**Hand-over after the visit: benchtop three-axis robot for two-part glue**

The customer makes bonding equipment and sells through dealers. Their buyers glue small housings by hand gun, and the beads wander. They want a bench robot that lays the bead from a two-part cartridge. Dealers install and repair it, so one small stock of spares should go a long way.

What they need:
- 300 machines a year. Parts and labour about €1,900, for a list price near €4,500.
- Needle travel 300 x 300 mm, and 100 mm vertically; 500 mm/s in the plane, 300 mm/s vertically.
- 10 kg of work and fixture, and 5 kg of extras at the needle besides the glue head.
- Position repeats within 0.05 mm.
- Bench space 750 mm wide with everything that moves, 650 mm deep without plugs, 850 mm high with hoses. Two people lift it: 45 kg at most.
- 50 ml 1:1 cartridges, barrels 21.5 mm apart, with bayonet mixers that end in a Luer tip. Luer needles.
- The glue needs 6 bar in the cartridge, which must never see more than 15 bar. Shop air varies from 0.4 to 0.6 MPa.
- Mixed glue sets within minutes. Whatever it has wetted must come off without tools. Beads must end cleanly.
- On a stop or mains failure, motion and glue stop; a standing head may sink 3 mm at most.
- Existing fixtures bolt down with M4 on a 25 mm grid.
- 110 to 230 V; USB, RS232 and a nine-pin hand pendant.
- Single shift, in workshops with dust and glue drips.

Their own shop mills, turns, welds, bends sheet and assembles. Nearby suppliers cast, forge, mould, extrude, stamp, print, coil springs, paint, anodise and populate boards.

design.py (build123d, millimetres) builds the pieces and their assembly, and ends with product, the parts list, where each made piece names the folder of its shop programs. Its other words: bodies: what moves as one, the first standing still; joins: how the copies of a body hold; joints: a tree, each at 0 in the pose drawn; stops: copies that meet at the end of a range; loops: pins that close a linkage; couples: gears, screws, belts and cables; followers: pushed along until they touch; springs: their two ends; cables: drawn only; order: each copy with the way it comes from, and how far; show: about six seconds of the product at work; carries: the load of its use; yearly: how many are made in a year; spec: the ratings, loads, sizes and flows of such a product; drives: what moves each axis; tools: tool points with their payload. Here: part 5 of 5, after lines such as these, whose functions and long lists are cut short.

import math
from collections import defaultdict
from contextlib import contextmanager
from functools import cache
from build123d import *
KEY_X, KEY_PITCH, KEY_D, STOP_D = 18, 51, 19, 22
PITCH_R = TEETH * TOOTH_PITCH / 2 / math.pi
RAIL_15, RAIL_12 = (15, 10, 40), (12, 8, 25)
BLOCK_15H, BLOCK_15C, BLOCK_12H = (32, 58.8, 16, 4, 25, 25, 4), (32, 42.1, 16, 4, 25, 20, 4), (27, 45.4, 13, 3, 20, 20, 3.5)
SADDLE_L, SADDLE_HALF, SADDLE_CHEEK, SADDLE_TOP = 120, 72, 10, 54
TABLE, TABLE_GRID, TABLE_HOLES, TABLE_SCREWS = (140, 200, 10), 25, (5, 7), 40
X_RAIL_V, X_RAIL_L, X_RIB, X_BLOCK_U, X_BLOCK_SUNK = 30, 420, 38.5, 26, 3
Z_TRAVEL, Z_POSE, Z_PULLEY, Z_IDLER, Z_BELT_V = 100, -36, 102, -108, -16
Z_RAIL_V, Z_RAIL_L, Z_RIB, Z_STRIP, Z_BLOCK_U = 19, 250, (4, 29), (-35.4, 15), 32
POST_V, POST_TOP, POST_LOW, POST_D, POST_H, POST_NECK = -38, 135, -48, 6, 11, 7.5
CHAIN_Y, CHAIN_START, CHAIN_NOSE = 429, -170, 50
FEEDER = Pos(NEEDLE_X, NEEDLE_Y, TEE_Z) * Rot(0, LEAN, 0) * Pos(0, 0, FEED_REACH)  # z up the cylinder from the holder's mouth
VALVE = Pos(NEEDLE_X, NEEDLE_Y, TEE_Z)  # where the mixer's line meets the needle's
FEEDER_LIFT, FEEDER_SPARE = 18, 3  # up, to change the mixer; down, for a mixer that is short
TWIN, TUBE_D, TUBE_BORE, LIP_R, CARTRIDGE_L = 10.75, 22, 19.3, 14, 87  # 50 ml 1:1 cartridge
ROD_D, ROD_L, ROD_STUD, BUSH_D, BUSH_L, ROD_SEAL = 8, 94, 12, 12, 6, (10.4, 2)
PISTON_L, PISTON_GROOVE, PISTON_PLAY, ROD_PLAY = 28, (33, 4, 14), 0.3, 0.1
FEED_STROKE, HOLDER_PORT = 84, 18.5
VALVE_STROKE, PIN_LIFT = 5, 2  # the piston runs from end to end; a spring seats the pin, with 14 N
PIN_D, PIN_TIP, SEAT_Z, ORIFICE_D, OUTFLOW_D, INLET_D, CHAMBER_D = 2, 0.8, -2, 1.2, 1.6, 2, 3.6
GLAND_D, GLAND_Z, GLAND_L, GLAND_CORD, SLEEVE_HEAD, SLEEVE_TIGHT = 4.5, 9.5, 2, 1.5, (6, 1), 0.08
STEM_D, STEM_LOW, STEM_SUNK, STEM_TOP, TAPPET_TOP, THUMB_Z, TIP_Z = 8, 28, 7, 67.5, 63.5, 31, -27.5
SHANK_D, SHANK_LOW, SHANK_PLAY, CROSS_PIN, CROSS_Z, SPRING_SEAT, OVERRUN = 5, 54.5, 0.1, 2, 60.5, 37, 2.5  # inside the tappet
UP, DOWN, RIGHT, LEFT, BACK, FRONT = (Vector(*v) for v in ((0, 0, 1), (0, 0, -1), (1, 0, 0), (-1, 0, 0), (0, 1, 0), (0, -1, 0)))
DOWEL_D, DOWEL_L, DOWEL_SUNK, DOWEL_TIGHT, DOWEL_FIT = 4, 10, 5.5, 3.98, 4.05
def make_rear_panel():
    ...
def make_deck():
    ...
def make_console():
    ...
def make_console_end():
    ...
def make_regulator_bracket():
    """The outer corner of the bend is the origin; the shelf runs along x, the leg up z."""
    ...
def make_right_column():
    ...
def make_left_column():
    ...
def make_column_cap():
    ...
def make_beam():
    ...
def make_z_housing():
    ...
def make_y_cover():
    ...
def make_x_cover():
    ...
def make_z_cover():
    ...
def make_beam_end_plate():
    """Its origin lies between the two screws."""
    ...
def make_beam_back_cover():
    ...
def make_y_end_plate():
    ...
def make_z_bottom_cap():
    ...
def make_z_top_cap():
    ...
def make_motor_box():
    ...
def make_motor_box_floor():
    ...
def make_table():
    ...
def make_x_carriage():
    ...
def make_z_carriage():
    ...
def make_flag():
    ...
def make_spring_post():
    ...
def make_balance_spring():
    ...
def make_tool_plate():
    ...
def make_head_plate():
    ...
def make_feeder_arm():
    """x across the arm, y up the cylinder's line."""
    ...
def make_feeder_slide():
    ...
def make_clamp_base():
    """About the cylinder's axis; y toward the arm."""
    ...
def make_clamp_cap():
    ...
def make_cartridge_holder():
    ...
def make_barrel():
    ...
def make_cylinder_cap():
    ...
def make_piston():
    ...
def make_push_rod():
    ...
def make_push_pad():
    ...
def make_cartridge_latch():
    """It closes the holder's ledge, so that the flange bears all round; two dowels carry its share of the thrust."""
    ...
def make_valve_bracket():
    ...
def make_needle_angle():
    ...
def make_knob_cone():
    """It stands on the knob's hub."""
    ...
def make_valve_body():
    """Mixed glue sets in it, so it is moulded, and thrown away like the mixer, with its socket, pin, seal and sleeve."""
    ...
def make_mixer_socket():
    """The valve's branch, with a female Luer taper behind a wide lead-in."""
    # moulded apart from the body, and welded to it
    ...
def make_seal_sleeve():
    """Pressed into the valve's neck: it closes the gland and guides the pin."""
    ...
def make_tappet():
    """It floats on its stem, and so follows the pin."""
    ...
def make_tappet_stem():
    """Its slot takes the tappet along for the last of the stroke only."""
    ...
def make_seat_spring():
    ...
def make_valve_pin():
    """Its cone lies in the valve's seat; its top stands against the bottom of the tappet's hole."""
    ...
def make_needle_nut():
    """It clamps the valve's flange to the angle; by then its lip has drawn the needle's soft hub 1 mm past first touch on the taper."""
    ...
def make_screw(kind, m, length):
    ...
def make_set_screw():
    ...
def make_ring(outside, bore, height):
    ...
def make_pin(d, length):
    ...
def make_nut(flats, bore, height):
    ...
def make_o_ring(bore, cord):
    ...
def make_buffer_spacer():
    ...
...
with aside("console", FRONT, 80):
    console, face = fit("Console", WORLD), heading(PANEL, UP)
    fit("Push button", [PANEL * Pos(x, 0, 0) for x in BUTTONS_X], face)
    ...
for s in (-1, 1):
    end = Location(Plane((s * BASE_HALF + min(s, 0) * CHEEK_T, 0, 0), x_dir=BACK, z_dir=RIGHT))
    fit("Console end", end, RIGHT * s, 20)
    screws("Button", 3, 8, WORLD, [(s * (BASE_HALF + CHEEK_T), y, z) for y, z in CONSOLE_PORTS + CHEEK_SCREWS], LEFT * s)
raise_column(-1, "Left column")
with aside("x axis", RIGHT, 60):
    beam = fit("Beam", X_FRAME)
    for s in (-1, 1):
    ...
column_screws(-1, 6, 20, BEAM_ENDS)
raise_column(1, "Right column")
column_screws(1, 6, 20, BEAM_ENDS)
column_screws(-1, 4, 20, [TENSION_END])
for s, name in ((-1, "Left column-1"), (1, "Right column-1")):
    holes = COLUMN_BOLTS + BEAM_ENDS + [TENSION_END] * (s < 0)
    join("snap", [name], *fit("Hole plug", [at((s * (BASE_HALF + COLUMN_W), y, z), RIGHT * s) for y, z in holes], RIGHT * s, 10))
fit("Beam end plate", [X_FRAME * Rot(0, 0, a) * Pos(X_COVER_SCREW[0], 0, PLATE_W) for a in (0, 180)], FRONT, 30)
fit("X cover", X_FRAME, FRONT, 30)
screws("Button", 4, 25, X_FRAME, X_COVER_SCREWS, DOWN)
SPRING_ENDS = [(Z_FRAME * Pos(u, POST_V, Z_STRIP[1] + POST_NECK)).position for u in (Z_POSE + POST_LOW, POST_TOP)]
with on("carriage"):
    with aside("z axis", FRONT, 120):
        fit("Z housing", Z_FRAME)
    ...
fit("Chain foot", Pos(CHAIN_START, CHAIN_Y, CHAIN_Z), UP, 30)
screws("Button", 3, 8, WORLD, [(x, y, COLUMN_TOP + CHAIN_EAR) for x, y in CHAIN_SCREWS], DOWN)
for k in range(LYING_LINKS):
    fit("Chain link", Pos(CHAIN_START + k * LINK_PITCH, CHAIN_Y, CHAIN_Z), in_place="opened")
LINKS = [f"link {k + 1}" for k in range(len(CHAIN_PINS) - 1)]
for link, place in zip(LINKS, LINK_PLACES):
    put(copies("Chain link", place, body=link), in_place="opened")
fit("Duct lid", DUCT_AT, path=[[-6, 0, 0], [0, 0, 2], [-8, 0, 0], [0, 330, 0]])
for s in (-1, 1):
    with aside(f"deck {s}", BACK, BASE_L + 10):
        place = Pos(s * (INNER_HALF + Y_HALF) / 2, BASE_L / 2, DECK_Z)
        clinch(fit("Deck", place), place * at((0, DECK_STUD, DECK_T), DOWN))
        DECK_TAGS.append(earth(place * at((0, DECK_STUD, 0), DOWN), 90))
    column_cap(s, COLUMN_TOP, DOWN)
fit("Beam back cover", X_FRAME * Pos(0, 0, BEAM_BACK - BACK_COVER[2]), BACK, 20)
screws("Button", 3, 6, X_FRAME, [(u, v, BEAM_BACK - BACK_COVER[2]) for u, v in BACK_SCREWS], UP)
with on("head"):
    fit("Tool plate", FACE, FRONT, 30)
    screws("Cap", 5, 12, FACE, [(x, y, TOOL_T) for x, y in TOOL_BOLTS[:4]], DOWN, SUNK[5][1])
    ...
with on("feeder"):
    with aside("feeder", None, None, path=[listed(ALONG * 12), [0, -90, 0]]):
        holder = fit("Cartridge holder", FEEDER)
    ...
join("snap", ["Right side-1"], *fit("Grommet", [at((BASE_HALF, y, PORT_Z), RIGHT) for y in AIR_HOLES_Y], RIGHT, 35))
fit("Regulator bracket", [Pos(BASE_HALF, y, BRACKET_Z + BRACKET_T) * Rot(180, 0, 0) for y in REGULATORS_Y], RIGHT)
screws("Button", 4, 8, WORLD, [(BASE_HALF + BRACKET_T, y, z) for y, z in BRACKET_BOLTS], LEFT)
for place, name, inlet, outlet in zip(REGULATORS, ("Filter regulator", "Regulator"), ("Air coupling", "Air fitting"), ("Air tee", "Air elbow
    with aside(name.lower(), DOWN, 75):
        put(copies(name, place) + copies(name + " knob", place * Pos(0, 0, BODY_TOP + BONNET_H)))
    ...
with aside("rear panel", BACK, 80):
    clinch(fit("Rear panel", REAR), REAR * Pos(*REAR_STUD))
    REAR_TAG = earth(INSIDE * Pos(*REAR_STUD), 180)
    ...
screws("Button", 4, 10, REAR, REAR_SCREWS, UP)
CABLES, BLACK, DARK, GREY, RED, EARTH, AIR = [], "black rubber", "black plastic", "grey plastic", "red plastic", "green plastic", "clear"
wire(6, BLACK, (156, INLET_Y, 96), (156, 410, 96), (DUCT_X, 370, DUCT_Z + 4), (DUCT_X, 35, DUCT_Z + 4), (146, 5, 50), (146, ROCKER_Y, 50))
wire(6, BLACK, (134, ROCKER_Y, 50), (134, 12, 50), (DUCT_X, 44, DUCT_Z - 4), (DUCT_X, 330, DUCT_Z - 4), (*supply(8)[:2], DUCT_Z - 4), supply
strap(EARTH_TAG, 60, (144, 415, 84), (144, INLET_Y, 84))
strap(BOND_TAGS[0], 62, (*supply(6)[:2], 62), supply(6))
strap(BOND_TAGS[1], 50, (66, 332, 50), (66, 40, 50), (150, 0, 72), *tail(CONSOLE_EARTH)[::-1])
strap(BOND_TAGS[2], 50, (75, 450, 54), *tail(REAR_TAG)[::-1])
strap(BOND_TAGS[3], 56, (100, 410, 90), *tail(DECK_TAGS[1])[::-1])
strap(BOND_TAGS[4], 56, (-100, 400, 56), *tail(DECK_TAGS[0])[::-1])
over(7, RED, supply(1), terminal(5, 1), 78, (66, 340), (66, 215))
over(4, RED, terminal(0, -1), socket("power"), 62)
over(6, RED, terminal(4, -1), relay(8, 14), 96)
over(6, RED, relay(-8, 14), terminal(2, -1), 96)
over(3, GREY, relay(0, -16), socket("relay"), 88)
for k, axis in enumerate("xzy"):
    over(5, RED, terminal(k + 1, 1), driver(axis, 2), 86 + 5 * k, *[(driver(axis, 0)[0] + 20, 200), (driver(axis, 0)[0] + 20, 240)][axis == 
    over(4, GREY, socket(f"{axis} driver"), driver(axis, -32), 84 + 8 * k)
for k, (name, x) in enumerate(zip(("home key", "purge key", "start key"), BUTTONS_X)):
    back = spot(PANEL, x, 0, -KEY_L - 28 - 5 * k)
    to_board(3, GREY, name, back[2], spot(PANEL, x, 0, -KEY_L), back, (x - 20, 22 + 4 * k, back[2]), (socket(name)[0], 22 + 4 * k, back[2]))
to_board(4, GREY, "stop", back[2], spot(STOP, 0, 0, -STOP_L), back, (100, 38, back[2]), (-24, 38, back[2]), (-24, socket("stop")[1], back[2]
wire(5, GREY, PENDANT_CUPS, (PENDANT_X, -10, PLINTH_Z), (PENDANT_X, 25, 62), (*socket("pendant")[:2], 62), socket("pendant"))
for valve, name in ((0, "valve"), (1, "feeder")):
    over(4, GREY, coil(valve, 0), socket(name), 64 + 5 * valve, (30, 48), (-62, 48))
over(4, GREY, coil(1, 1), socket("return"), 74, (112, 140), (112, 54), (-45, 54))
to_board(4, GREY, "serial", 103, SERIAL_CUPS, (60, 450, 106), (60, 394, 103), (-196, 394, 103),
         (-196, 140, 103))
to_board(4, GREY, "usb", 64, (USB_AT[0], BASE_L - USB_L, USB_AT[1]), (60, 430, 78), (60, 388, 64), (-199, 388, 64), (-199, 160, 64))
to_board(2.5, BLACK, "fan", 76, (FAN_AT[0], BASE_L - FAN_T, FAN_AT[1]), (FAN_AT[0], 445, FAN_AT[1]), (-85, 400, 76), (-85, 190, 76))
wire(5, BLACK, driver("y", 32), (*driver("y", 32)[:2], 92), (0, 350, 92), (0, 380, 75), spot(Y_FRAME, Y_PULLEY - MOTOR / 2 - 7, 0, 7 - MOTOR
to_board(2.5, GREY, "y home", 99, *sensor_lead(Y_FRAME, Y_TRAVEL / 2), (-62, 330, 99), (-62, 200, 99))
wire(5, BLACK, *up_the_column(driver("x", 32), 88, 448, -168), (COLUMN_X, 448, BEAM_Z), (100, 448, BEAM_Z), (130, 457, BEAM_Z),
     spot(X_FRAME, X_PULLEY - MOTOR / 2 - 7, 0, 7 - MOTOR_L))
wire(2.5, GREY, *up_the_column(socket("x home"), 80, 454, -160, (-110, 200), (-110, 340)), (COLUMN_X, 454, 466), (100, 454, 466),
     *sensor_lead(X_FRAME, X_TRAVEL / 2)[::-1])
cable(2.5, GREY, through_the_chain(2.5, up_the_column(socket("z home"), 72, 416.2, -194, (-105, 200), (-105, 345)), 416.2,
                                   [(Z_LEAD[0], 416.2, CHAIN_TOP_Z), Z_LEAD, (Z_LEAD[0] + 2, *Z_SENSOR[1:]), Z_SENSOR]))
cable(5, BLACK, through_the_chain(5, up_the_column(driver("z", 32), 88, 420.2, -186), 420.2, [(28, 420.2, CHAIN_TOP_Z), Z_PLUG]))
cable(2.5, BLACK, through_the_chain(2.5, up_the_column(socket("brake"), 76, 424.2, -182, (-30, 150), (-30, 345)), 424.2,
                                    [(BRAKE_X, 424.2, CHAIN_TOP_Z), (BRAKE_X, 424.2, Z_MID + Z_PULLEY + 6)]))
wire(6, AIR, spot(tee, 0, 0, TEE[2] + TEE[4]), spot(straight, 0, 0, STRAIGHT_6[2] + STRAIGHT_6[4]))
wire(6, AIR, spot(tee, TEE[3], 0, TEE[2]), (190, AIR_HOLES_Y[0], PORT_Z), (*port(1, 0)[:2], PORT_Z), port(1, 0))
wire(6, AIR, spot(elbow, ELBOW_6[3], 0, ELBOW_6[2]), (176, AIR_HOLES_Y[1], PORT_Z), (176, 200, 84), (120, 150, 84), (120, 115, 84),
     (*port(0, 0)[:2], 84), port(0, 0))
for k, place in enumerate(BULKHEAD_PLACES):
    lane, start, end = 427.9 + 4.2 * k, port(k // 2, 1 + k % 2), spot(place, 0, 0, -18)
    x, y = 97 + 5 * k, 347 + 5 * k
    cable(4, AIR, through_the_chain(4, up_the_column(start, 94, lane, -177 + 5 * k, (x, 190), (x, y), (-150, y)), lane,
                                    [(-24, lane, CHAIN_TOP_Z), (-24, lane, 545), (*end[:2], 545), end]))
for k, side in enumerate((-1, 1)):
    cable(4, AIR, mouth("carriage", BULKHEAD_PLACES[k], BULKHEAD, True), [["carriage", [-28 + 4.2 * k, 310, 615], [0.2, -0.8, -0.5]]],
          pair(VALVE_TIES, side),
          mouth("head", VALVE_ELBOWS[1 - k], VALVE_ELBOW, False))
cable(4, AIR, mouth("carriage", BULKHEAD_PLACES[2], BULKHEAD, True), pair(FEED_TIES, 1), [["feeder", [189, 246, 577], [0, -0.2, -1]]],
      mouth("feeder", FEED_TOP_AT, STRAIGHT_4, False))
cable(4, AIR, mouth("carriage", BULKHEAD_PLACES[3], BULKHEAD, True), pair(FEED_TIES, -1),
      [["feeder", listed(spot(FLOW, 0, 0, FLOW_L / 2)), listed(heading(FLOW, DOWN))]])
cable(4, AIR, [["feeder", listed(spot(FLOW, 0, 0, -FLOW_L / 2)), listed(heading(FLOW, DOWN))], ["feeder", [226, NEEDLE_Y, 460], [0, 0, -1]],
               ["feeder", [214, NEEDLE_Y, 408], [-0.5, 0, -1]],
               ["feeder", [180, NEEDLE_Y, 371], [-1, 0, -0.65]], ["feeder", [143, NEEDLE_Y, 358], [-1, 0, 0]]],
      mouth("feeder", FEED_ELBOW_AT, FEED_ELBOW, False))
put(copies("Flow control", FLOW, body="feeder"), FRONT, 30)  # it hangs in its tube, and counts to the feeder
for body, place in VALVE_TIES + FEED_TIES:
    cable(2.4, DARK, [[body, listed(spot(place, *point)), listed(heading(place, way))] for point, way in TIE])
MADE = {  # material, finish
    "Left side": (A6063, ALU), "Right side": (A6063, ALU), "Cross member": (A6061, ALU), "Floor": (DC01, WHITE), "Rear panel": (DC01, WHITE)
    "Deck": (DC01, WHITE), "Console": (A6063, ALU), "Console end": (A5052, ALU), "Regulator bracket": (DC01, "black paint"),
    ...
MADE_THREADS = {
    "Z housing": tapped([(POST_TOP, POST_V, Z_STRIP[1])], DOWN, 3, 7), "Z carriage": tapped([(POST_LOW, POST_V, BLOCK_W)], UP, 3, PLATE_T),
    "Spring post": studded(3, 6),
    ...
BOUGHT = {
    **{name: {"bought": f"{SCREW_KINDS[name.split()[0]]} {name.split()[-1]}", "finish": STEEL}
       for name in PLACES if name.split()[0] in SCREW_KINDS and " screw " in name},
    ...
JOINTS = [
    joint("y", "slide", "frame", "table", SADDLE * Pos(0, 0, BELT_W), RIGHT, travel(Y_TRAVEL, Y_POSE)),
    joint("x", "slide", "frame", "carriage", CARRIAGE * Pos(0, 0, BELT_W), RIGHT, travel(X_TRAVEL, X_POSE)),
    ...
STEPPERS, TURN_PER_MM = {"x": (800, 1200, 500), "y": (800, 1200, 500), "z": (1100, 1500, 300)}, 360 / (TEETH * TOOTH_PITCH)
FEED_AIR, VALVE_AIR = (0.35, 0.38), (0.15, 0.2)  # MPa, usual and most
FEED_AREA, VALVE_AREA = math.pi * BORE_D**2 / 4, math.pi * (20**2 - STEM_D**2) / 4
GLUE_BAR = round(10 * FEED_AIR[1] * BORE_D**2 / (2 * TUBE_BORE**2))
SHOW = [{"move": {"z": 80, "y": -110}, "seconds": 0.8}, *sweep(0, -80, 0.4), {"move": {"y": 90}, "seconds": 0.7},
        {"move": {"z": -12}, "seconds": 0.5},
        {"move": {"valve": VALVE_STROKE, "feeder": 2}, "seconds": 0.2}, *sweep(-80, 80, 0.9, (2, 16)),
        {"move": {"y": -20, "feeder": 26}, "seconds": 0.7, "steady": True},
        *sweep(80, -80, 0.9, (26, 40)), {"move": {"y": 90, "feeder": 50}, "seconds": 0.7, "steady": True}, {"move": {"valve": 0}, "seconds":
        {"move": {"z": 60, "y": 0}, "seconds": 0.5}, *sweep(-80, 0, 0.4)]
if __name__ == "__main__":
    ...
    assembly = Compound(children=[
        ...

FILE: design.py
        *[place * make_flag() for place in PLACES["Home flag"]],  # Home flag
        *[place * make_pin(DOWEL_D, DOWEL_L) for place in PLACES["Dowel 4x10"]],  # Dowel 4x10
        *[place * make_deck() for place in PLACES["Deck"]],  # Deck
        *[place * make_y_cover() for place in PLACES["Y cover"]],  # Y cover
        *[place * make_y_end_plate() for place in PLACES["Y end plate"]],  # Y end plate
        *[place * make_table() for place in PLACES["Table"]],  # Table
        *[place * make_console() for place in PLACES["Console"]],  # Console
        *[place * make_push_button() for place in PLACES["Push button"]],  # Push button
        *[place * make_nut(22, KEY_D, 3) for place in PLACES["Button nut"]],  # Button nut
        *[place * make_stop_collar() for place in PLACES["Stop collar"]],  # Stop collar
        *[place * make_stop_head() for place in PLACES["Stop head"]],  # Stop head
        *[place * make_stop_contacts() for place in PLACES["Stop contacts"]],  # Stop contacts
        *[place * make_rocker_frame() for place in PLACES["Rocker frame"]],  # Rocker frame
        *[place * make_rocker() for place in PLACES["Rocker"]],  # Rocker
        *[place * make_dsub_shell() for place in PLACES["Socket shell"]],  # Socket shell
        *[place * make_dsub_insert() for place in PLACES["Socket insert"]],  # Socket insert
        *[place * make_jack_screw() for place in PLACES["Jack screw"]],  # Jack screw
        *[place * make_console_end() for place in PLACES["Console end"]],  # Console end
        *[place * make_beam() for place in PLACES["Beam"]],  # Beam
        *[place * make_rail(RAIL_12, X_RAIL_L) for place in PLACES["X rail"]],  # X rail
        *[place * make_guide_block(BLOCK_12H, RAIL_12) for place in PLACES["X block"]],  # X block
        *[place * make_x_carriage() for place in PLACES["X carriage"]],  # X carriage
        *[place * make_left_column() for place in PLACES["Left column"]],  # Left column
        *[place * make_edge_guard() for place in PLACES["Edge guard"]],  # Edge guard
        *[place * make_buffer_spacer() for place in PLACES["Buffer spacer"]],  # Buffer spacer
        *[place * make_column_cap() for place in PLACES["Column cap"]],  # Column cap
        *[place * make_right_column() for place in PLACES["Right column"]],  # Right column
        *[place * make_hole_plug() for place in PLACES["Hole plug"]],  # Hole plug
        *[place * make_beam_end_plate() for place in PLACES["Beam end plate"]],  # Beam end plate
        *[place * make_x_cover() for place in PLACES["X cover"]],  # X cover
        *[place * make_beam_back_cover() for place in PLACES["Beam back cover"]],  # Beam back cover
        *[place * make_z_housing() for place in PLACES["Z housing"]],  # Z housing
        *[place * make_rail(RAIL_15, Z_RAIL_L) for place in PLACES["Z rail"]],  # Z rail
        *[place * make_guide_block(BLOCK_15C, RAIL_15) for place in PLACES["Z block"]],  # Z block
        *[place * make_motor(brake=True) for place in PLACES["Brake motor"]],  # Brake motor
        *[place * make_rotor() for place in PLACES["Brake motor rotor"]],  # Brake motor rotor
        *[place * make_belt(Z_PULLEY - Z_IDLER) for place in PLACES["Short belt"]],  # Short belt
        *[place * make_spring_post() for place in PLACES["Spring post"]],  # Spring post
        *[place * make_z_carriage() for place in PLACES["Z carriage"]],  # Z carriage
        *[place * make_balance_spring() for place in PLACES["Balance spring"]],  # Balance spring
        *[place * make_z_bottom_cap() for place in PLACES["Z bottom cap"]],  # Z bottom cap
        *[place * make_z_top_cap() for place in PLACES["Z top cap"]],  # Z top cap
        *[place * make_bulkhead_elbow() for place in PLACES["Bulkhead elbow"]],  # Bulkhead elbow
        *[place * make_chain_head() for place in PLACES["Chain head"]],  # Chain head
        *[place * make_motor_box() for place in PLACES["Motor box"]],  # Motor box
        *[place * make_motor_box_floor() for place in PLACES["Motor box floor"]],  # Motor box floor
        *[place * make_z_cover() for place in PLACES["Z cover"]],  # Z cover
        *[place * make_chain_foot() for place in PLACES["Chain foot"]],  # Chain foot
        *[place * make_chain_link() for place in PLACES["Chain link"]],  # Chain link
        *[place * make_tool_plate() for place in PLACES["Tool plate"]],  # Tool plate
        *[place * make_head_plate() for place in PLACES["Head plate"]],  # Head plate
        *[place * make_feeder_arm() for place in PLACES["Feeder arm"]],  # Feeder arm
        *[place * make_clamp_base() for place in PLACES["Clamp base"]],  # Clamp base
        *[place * make_feeder_slide() for place in PLACES["Feeder slide"]],  # Feeder slide
        *[place * make_valve_bracket() for place in PLACES["Valve bracket"]],  # Valve bracket
        *[place * make_compact_cylinder() for place in PLACES["Compact cylinder"]],  # Compact cylinder
        *[place * make_compact_piston() for place in PLACES["Compact piston"]],  # Compact piston
        *[place * make_tappet() for place in PLACES["Tappet"]],  # Tappet
        *[place * make_seat_spring() for place in PLACES["Seat spring"]],  # Seat spring
        *[place * make_tappet_stem() for place in PLACES["Tappet stem"]],  # Tappet stem
        *[place * make_pin(CROSS_PIN, STEM_D) for place in PLACES["Dowel 2x8"]],  # Dowel 2x8
        *[place * make_thumb_screw() for place in PLACES["Thumb screw"]],  # Thumb screw
        *[place * make_valve_pin() for place in PLACES["Valve pin"]],  # Valve pin
        *[place * make_fitting(*VALVE_ELBOW) for place in PLACES["Valve elbow"]],  # Valve elbow
        *[place * make_valve_body() for place in PLACES["Valve body"]],  # Valve body
        *[place * make_mixer_socket() for place in PLACES["Mixer socket"]],  # Mixer socket
        *[place * make_o_ring(PIN_D, GLAND_CORD) for place in PLACES["Tappet seal"]],  # Tappet seal
        *[place * make_seal_sleeve() for place in PLACES["Seal sleeve"]],  # Seal sleeve
        *[place * make_needle_angle() for place in PLACES["Needle angle"]],  # Needle angle
        *[place * make_needle() for place in PLACES["Needle"]],  # Needle
        *[place * make_needle_nut() for place in PLACES["Needle nut"]],  # Needle nut
        *[place * make_knob() for place in PLACES["Clamp knob"]],  # Clamp knob
        *[place * make_knob_cone() for place in PLACES["Knob cone"]],  # Knob cone
        *[place * make_cartridge_holder() for place in PLACES["Cartridge holder"]],  # Cartridge holder
        *[place * make_o_ring(ROD_D, 1.5) for place in PLACES["Rod seal"]],  # Rod seal
        *[place * make_ring(BUSH_D, ROD_D, BUSH_L) for place in PLACES["Rod bush"]],  # Rod bush
        *[place * make_barrel() for place in PLACES["Barrel"]],  # Barrel
        *[place * make_o_ring(40, 1.5) for place in PLACES["Barrel seal"]],  # Barrel seal
        *[place * make_piston() for place in PLACES["Piston"]],  # Piston
        *[place * make_o_ring(PISTON_GROOVE[0], 3) for place in PLACES["Piston seal"]],  # Piston seal
        *[place * make_push_rod() for place in PLACES["Push rod"]],  # Push rod
        *[place * make_push_pad() for place in PLACES["Push pad"]],  # Push pad
        *[place * make_cylinder_cap() for place in PLACES["Cylinder cap"]],  # Cylinder cap
        *[place * make_fitting(*STRAIGHT_4) for place in PLACES["Straight fitting"]],  # Straight fitting
        *[place * make_fitting(*FEED_ELBOW) for place in PLACES["Feeder elbow"]],  # Feeder elbow
        *[place * make_cartridge_plug() for place in PLACES["Cartridge plug"]],  # Cartridge plug
        *[place * make_cartridge() for place in PLACES["Cartridge"]],  # Cartridge
        *[place * make_mixer() for place in PLACES["Mixer"]],  # Mixer
        *[place * make_mixer_element() for place in PLACES["Mixer element"]],  # Mixer element
        *[place * make_cartridge_latch() for place in PLACES["Cartridge latch"]],  # Cartridge latch
        *[place * make_wing_screw() for place in PLACES["Wing screw"]],  # Wing screw
        *[place * make_clamp_cap() for place in PLACES["Clamp cap"]],  # Clamp cap
        *[place * make_grommet() for place in PLACES["Grommet"]],  # Grommet
        *[place * make_regulator_bracket() for place in PLACES["Regulator bracket"]],  # Regulator bracket
        *[place * make_regulator(filtered=True) for place in PLACES["Filter regulator"]],  # Filter regulator
        *[place * make_regulator_knob() for place in PLACES["Filter regulator knob"]],  # Filter regulator knob
        *[place * make_gauge() for place in PLACES["Gauge"]],  # Gauge
        *[place * make_gauge_dial() for place in PLACES["Gauge dial"]],  # Gauge dial
        *[place * make_gauge_bezel() for place in PLACES["Gauge bezel"]],  # Gauge bezel
        *[place * make_air_coupling() for place in PLACES["Air coupling"]],  # Air coupling
        *[place * make_air_tee() for place in PLACES["Air tee"]],  # Air tee
        *[place * make_relief_valve() for place in PLACES["Relief valve"]],  # Relief valve
        *[place * make_bowl() for place in PLACES["Bowl"]],  # Bowl
        *[place * make_drain() for place in PLACES["Drain"]],  # Drain
        *[place * make_lock_ring() for place in PLACES["Lock ring"]],  # Lock ring
        *[place * make_regulator(filtered=False) for place in PLACES["Regulator"]],  # Regulator
        *[place * make_regulator_knob() for place in PLACES["Regulator knob"]],  # Regulator knob
        *[place * make_fitting(*STRAIGHT_6) for place in PLACES["Air fitting"]],  # Air fitting
        *[place * make_fitting(*ELBOW_6) for place in PLACES["Air elbow"]],  # Air elbow

        *[place * make_rear_panel() for place in PLACES["Rear panel"]],  # Rear panel
        *[place * make_inlet() for place in PLACES["Mains inlet"]],  # Mains inlet
        *[place * make_fan() for place in PLACES["Fan"]],  # Fan
        *[place * make_usb_socket() for place in PLACES["USB socket"]],  # USB socket
        *[place * make_nut(5.5, 3, 2.4) for place in PLACES["Nut M3"]],  # Nut M3
        *[place * make_flow_control() for place in PLACES["Flow control"]],  # Flow control
        *[place * make_screw("Button", 3, 12) for place in PLACES["Button screw M3x12"]],  # Button screw M3x12
        *[place * make_screw("Button", 3, 6) for place in PLACES["Button screw M3x6"]],  # Button screw M3x6
        *[place * make_screw("Button", 3, 8) for place in PLACES["Button screw M3x8"]],  # Button screw M3x8
        *[place * make_screw("Button", 4, 10) for place in PLACES["Button screw M4x10"]],  # Button screw M4x10
        *[place * make_screw("Button", 4, 16) for place in PLACES["Button screw M4x16"]],  # Button screw M4x16
        *[place * make_screw("Button", 4, 20) for place in PLACES["Button screw M4x20"]],  # Button screw M4x20
        *[place * make_screw("Button", 4, 25) for place in PLACES["Button screw M4x25"]],  # Button screw M4x25
        *[place * make_screw("Button", 4, 6) for place in PLACES["Button screw M4x6"]],  # Button screw M4x6
        *[place * make_screw("Button", 4, 8) for place in PLACES["Button screw M4x8"]],  # Button screw M4x8
        *[place * make_screw("Button", 5, 10) for place in PLACES["Button screw M5x10"]],  # Button screw M5x10
        *[place * make_screw("Cap", 3, 10) for place in PLACES["Cap screw M3x10"]],  # Cap screw M3x10
        *[place * make_screw("Cap", 3, 12) for place in PLACES["Cap screw M3x12"]],  # Cap screw M3x12
        *[place * make_screw("Cap", 3, 8) for place in PLACES["Cap screw M3x8"]],  # Cap screw M3x8
        *[place * make_screw("Cap", 4, 10) for place in PLACES["Cap screw M4x10"]],  # Cap screw M4x10
        *[place * make_screw("Cap", 4, 12) for place in PLACES["Cap screw M4x12"]],  # Cap screw M4x12
        *[place * make_screw("Cap", 4, 16) for place in PLACES["Cap screw M4x16"]],  # Cap screw M4x16
        *[place * make_screw("Cap", 4, 20) for place in PLACES["Cap screw M4x20"]],  # Cap screw M4x20
        *[place * make_screw("Cap", 4, 30) for place in PLACES["Cap screw M4x30"]],  # Cap screw M4x30
        *[place * make_screw("Cap", 5, 12) for place in PLACES["Cap screw M5x12"]],  # Cap screw M5x12
        *[place * make_screw("Cap", 5, 16) for place in PLACES["Cap screw M5x16"]],  # Cap screw M5x16
        *[place * make_screw("Cap", 6, 20) for place in PLACES["Cap screw M6x20"]],  # Cap screw M6x20
        *[place * make_screw("Cap", 6, 25) for place in PLACES["Cap screw M6x25"]],  # Cap screw M6x25
        *[place * make_screw("Cap", 6, 35) for place in PLACES["Cap screw M6x35"]],  # Cap screw M6x35
        *[place * make_screw("Countersunk", 3, 8) for place in PLACES["Countersunk screw M3x8"]],  # Countersunk screw M3x8
        *[place * make_screw("Countersunk", 4, 12) for place in PLACES["Countersunk screw M4x12"]],  # Countersunk screw M4x12
        *[place * make_screw("Countersunk", 5, 20) for place in PLACES["Countersunk screw M5x20"]],  # Countersunk screw M5x20
        *[place * make_set_screw() for place in PLACES["Set screw M4x4"]],  # Set screw M4x4
    ])

product = {
    "name": "Benchtop three-axis robot for two-part glue",
    "yearly": 300,
    "pieces": {**{name: {"folder": name.lower().replace(" ", "_"), "material": material, "finish": finish,
                         **({"threads": MADE_THREADS[name]} if name in MADE_THREADS else {})}
                  for name, (material, finish) in MADE.items()}, **BOUGHT},
    "bodies": dict(BODIES),
    # The needle's "press" on the valve's nose is a Luer taper, held home by the needle nut
    "joins": JOINS,
    "joints": JOINTS,
    "stops": [{"joint": "feeder", "at": 0, "between": ["Push pad-1", "Cartridge holder-1"]},
              {"joint": "feeder", "at": FEED_STROKE, "between": ["Piston-1", "Cartridge holder-1"]},
              {"joint": "feeder lift", "at": 0, "between": ["Mixer-1", "Mixer socket-1"]},
              {"joint": "feeder lift", "at": FEEDER_LIFT, "between": FEEDER_LOCK},
              *[{"joint": "valve", "at": end, "between": ["Compact piston-1", "Compact cylinder-1"]} for end in (0, VALVE_STROKE)],
              {"joint": "pin", "at": 0, "between": ["Valve pin-1", "Valve body-1"]}],
    "loops": [{"between": [LINKS[-1], "carriage"], "at": listed((CHAIN_END_X, CHAIN_Y, CHAIN_TOP_Z)), "axis": [0, 1, 0]}],
    "couples": [couple for axis, d in DRIVES.items() for couple in (
        {"follows": f"{axis} rotor", "drive": axis, "ratio": -TURN_PER_MM, "between": d["pulley"] + d["jaw"], "belt": d["belt"][0]},
        {"follows": f"{axis} idler", "drive": f"{axis} rotor", "between": d["idler"] + d["pulley"], "belt": d["belt"][0]})],
    "followers": [*[{"joint": f"plug {k}", "between": [f"Cartridge plug-{n}", f"Push pad-{n}"], "toward": -1} for n, k in enumerate("ab", 1)],
                  {"joint": "pin", "between": ["Dowel 2x8-1", "Tappet stem-1"], "toward": -1}],
    # The balance spring's hooks lie in the necks of the two posts; only its coil is drawn
    "springs": [{"copy": "Balance spring-1", "from": ["head", listed(SPRING_ENDS[0] + UP * POST_D / 2)],
                 "to": ["carriage", listed(SPRING_ENDS[1] + DOWN * POST_D / 2)]},
                {"copy": "Seat spring-1", "from": ["pin", listed(spot(VALVE, 0, 0, SPRING_SEAT))], "to": ["tappet", listed(spot(VALVE, 0, 0, SHANK_LOW))]}],
    "drives": [*[{"joint": axis, "by": DRIVES[axis]["motor"], "rated": round(running / PITCH_R), "peak": round(standing / PITCH_R), "speed": speed,
                  "brake": axis == "z"}
                 for axis, (running, standing, speed) in STEPPERS.items()],
               {"joint": "feeder", "by": ["Barrel-1", "Piston-1"], "rated": round(FEED_AIR[0] * FEED_AREA), "peak": round(FEED_AIR[1] * FEED_AREA),
                "speed": 20},
               {"joint": "valve", "by": ["Compact cylinder-1", "Compact piston-1"], "rated": round(VALVE_AIR[0] * VALVE_AREA),
                "peak": round(VALVE_AIR[1] * VALVE_AREA), "speed": 100}],
    "tools": [{"on": "Needle-1", "at": listed(spot(VALVE, 0, 0, TIP_Z)), "payload_kg": 5},
              {"on": "Table-1", "at": listed(spot(SADDLE, 0, 0, SADDLE_TOP + TABLE[2])), "payload_kg": 10}],
    "carries": [{"on": ["Table-1"], "newtons": 100}, {"on": ["Head plate-1"], "newtons": 50}],
    "cables": CABLES,
    "order": ORDER,
    "show": SHOW,
    "spec": {"grams": 35000, "volts": 230, "watts": 350,
             "loads": [{"in": "Barrel-1", "bar": 10 * FEED_AIR[1]}, {"in": "Valve body-1", "bar": GLUE_BAR}],
             "flows": [{"of": "glue", "bar": GLUE_BAR, "in": listed(spot(FEEDER, 0, TWIN, -CARTRIDGE_L / 2)),
                        "out": listed(spot(VALVE, 0, 0, TIP_Z + 1)),
                        "open": {"valve": VALVE_STROKE}, "shut": {"valve": 0}, "bore": 0.5}]},
}
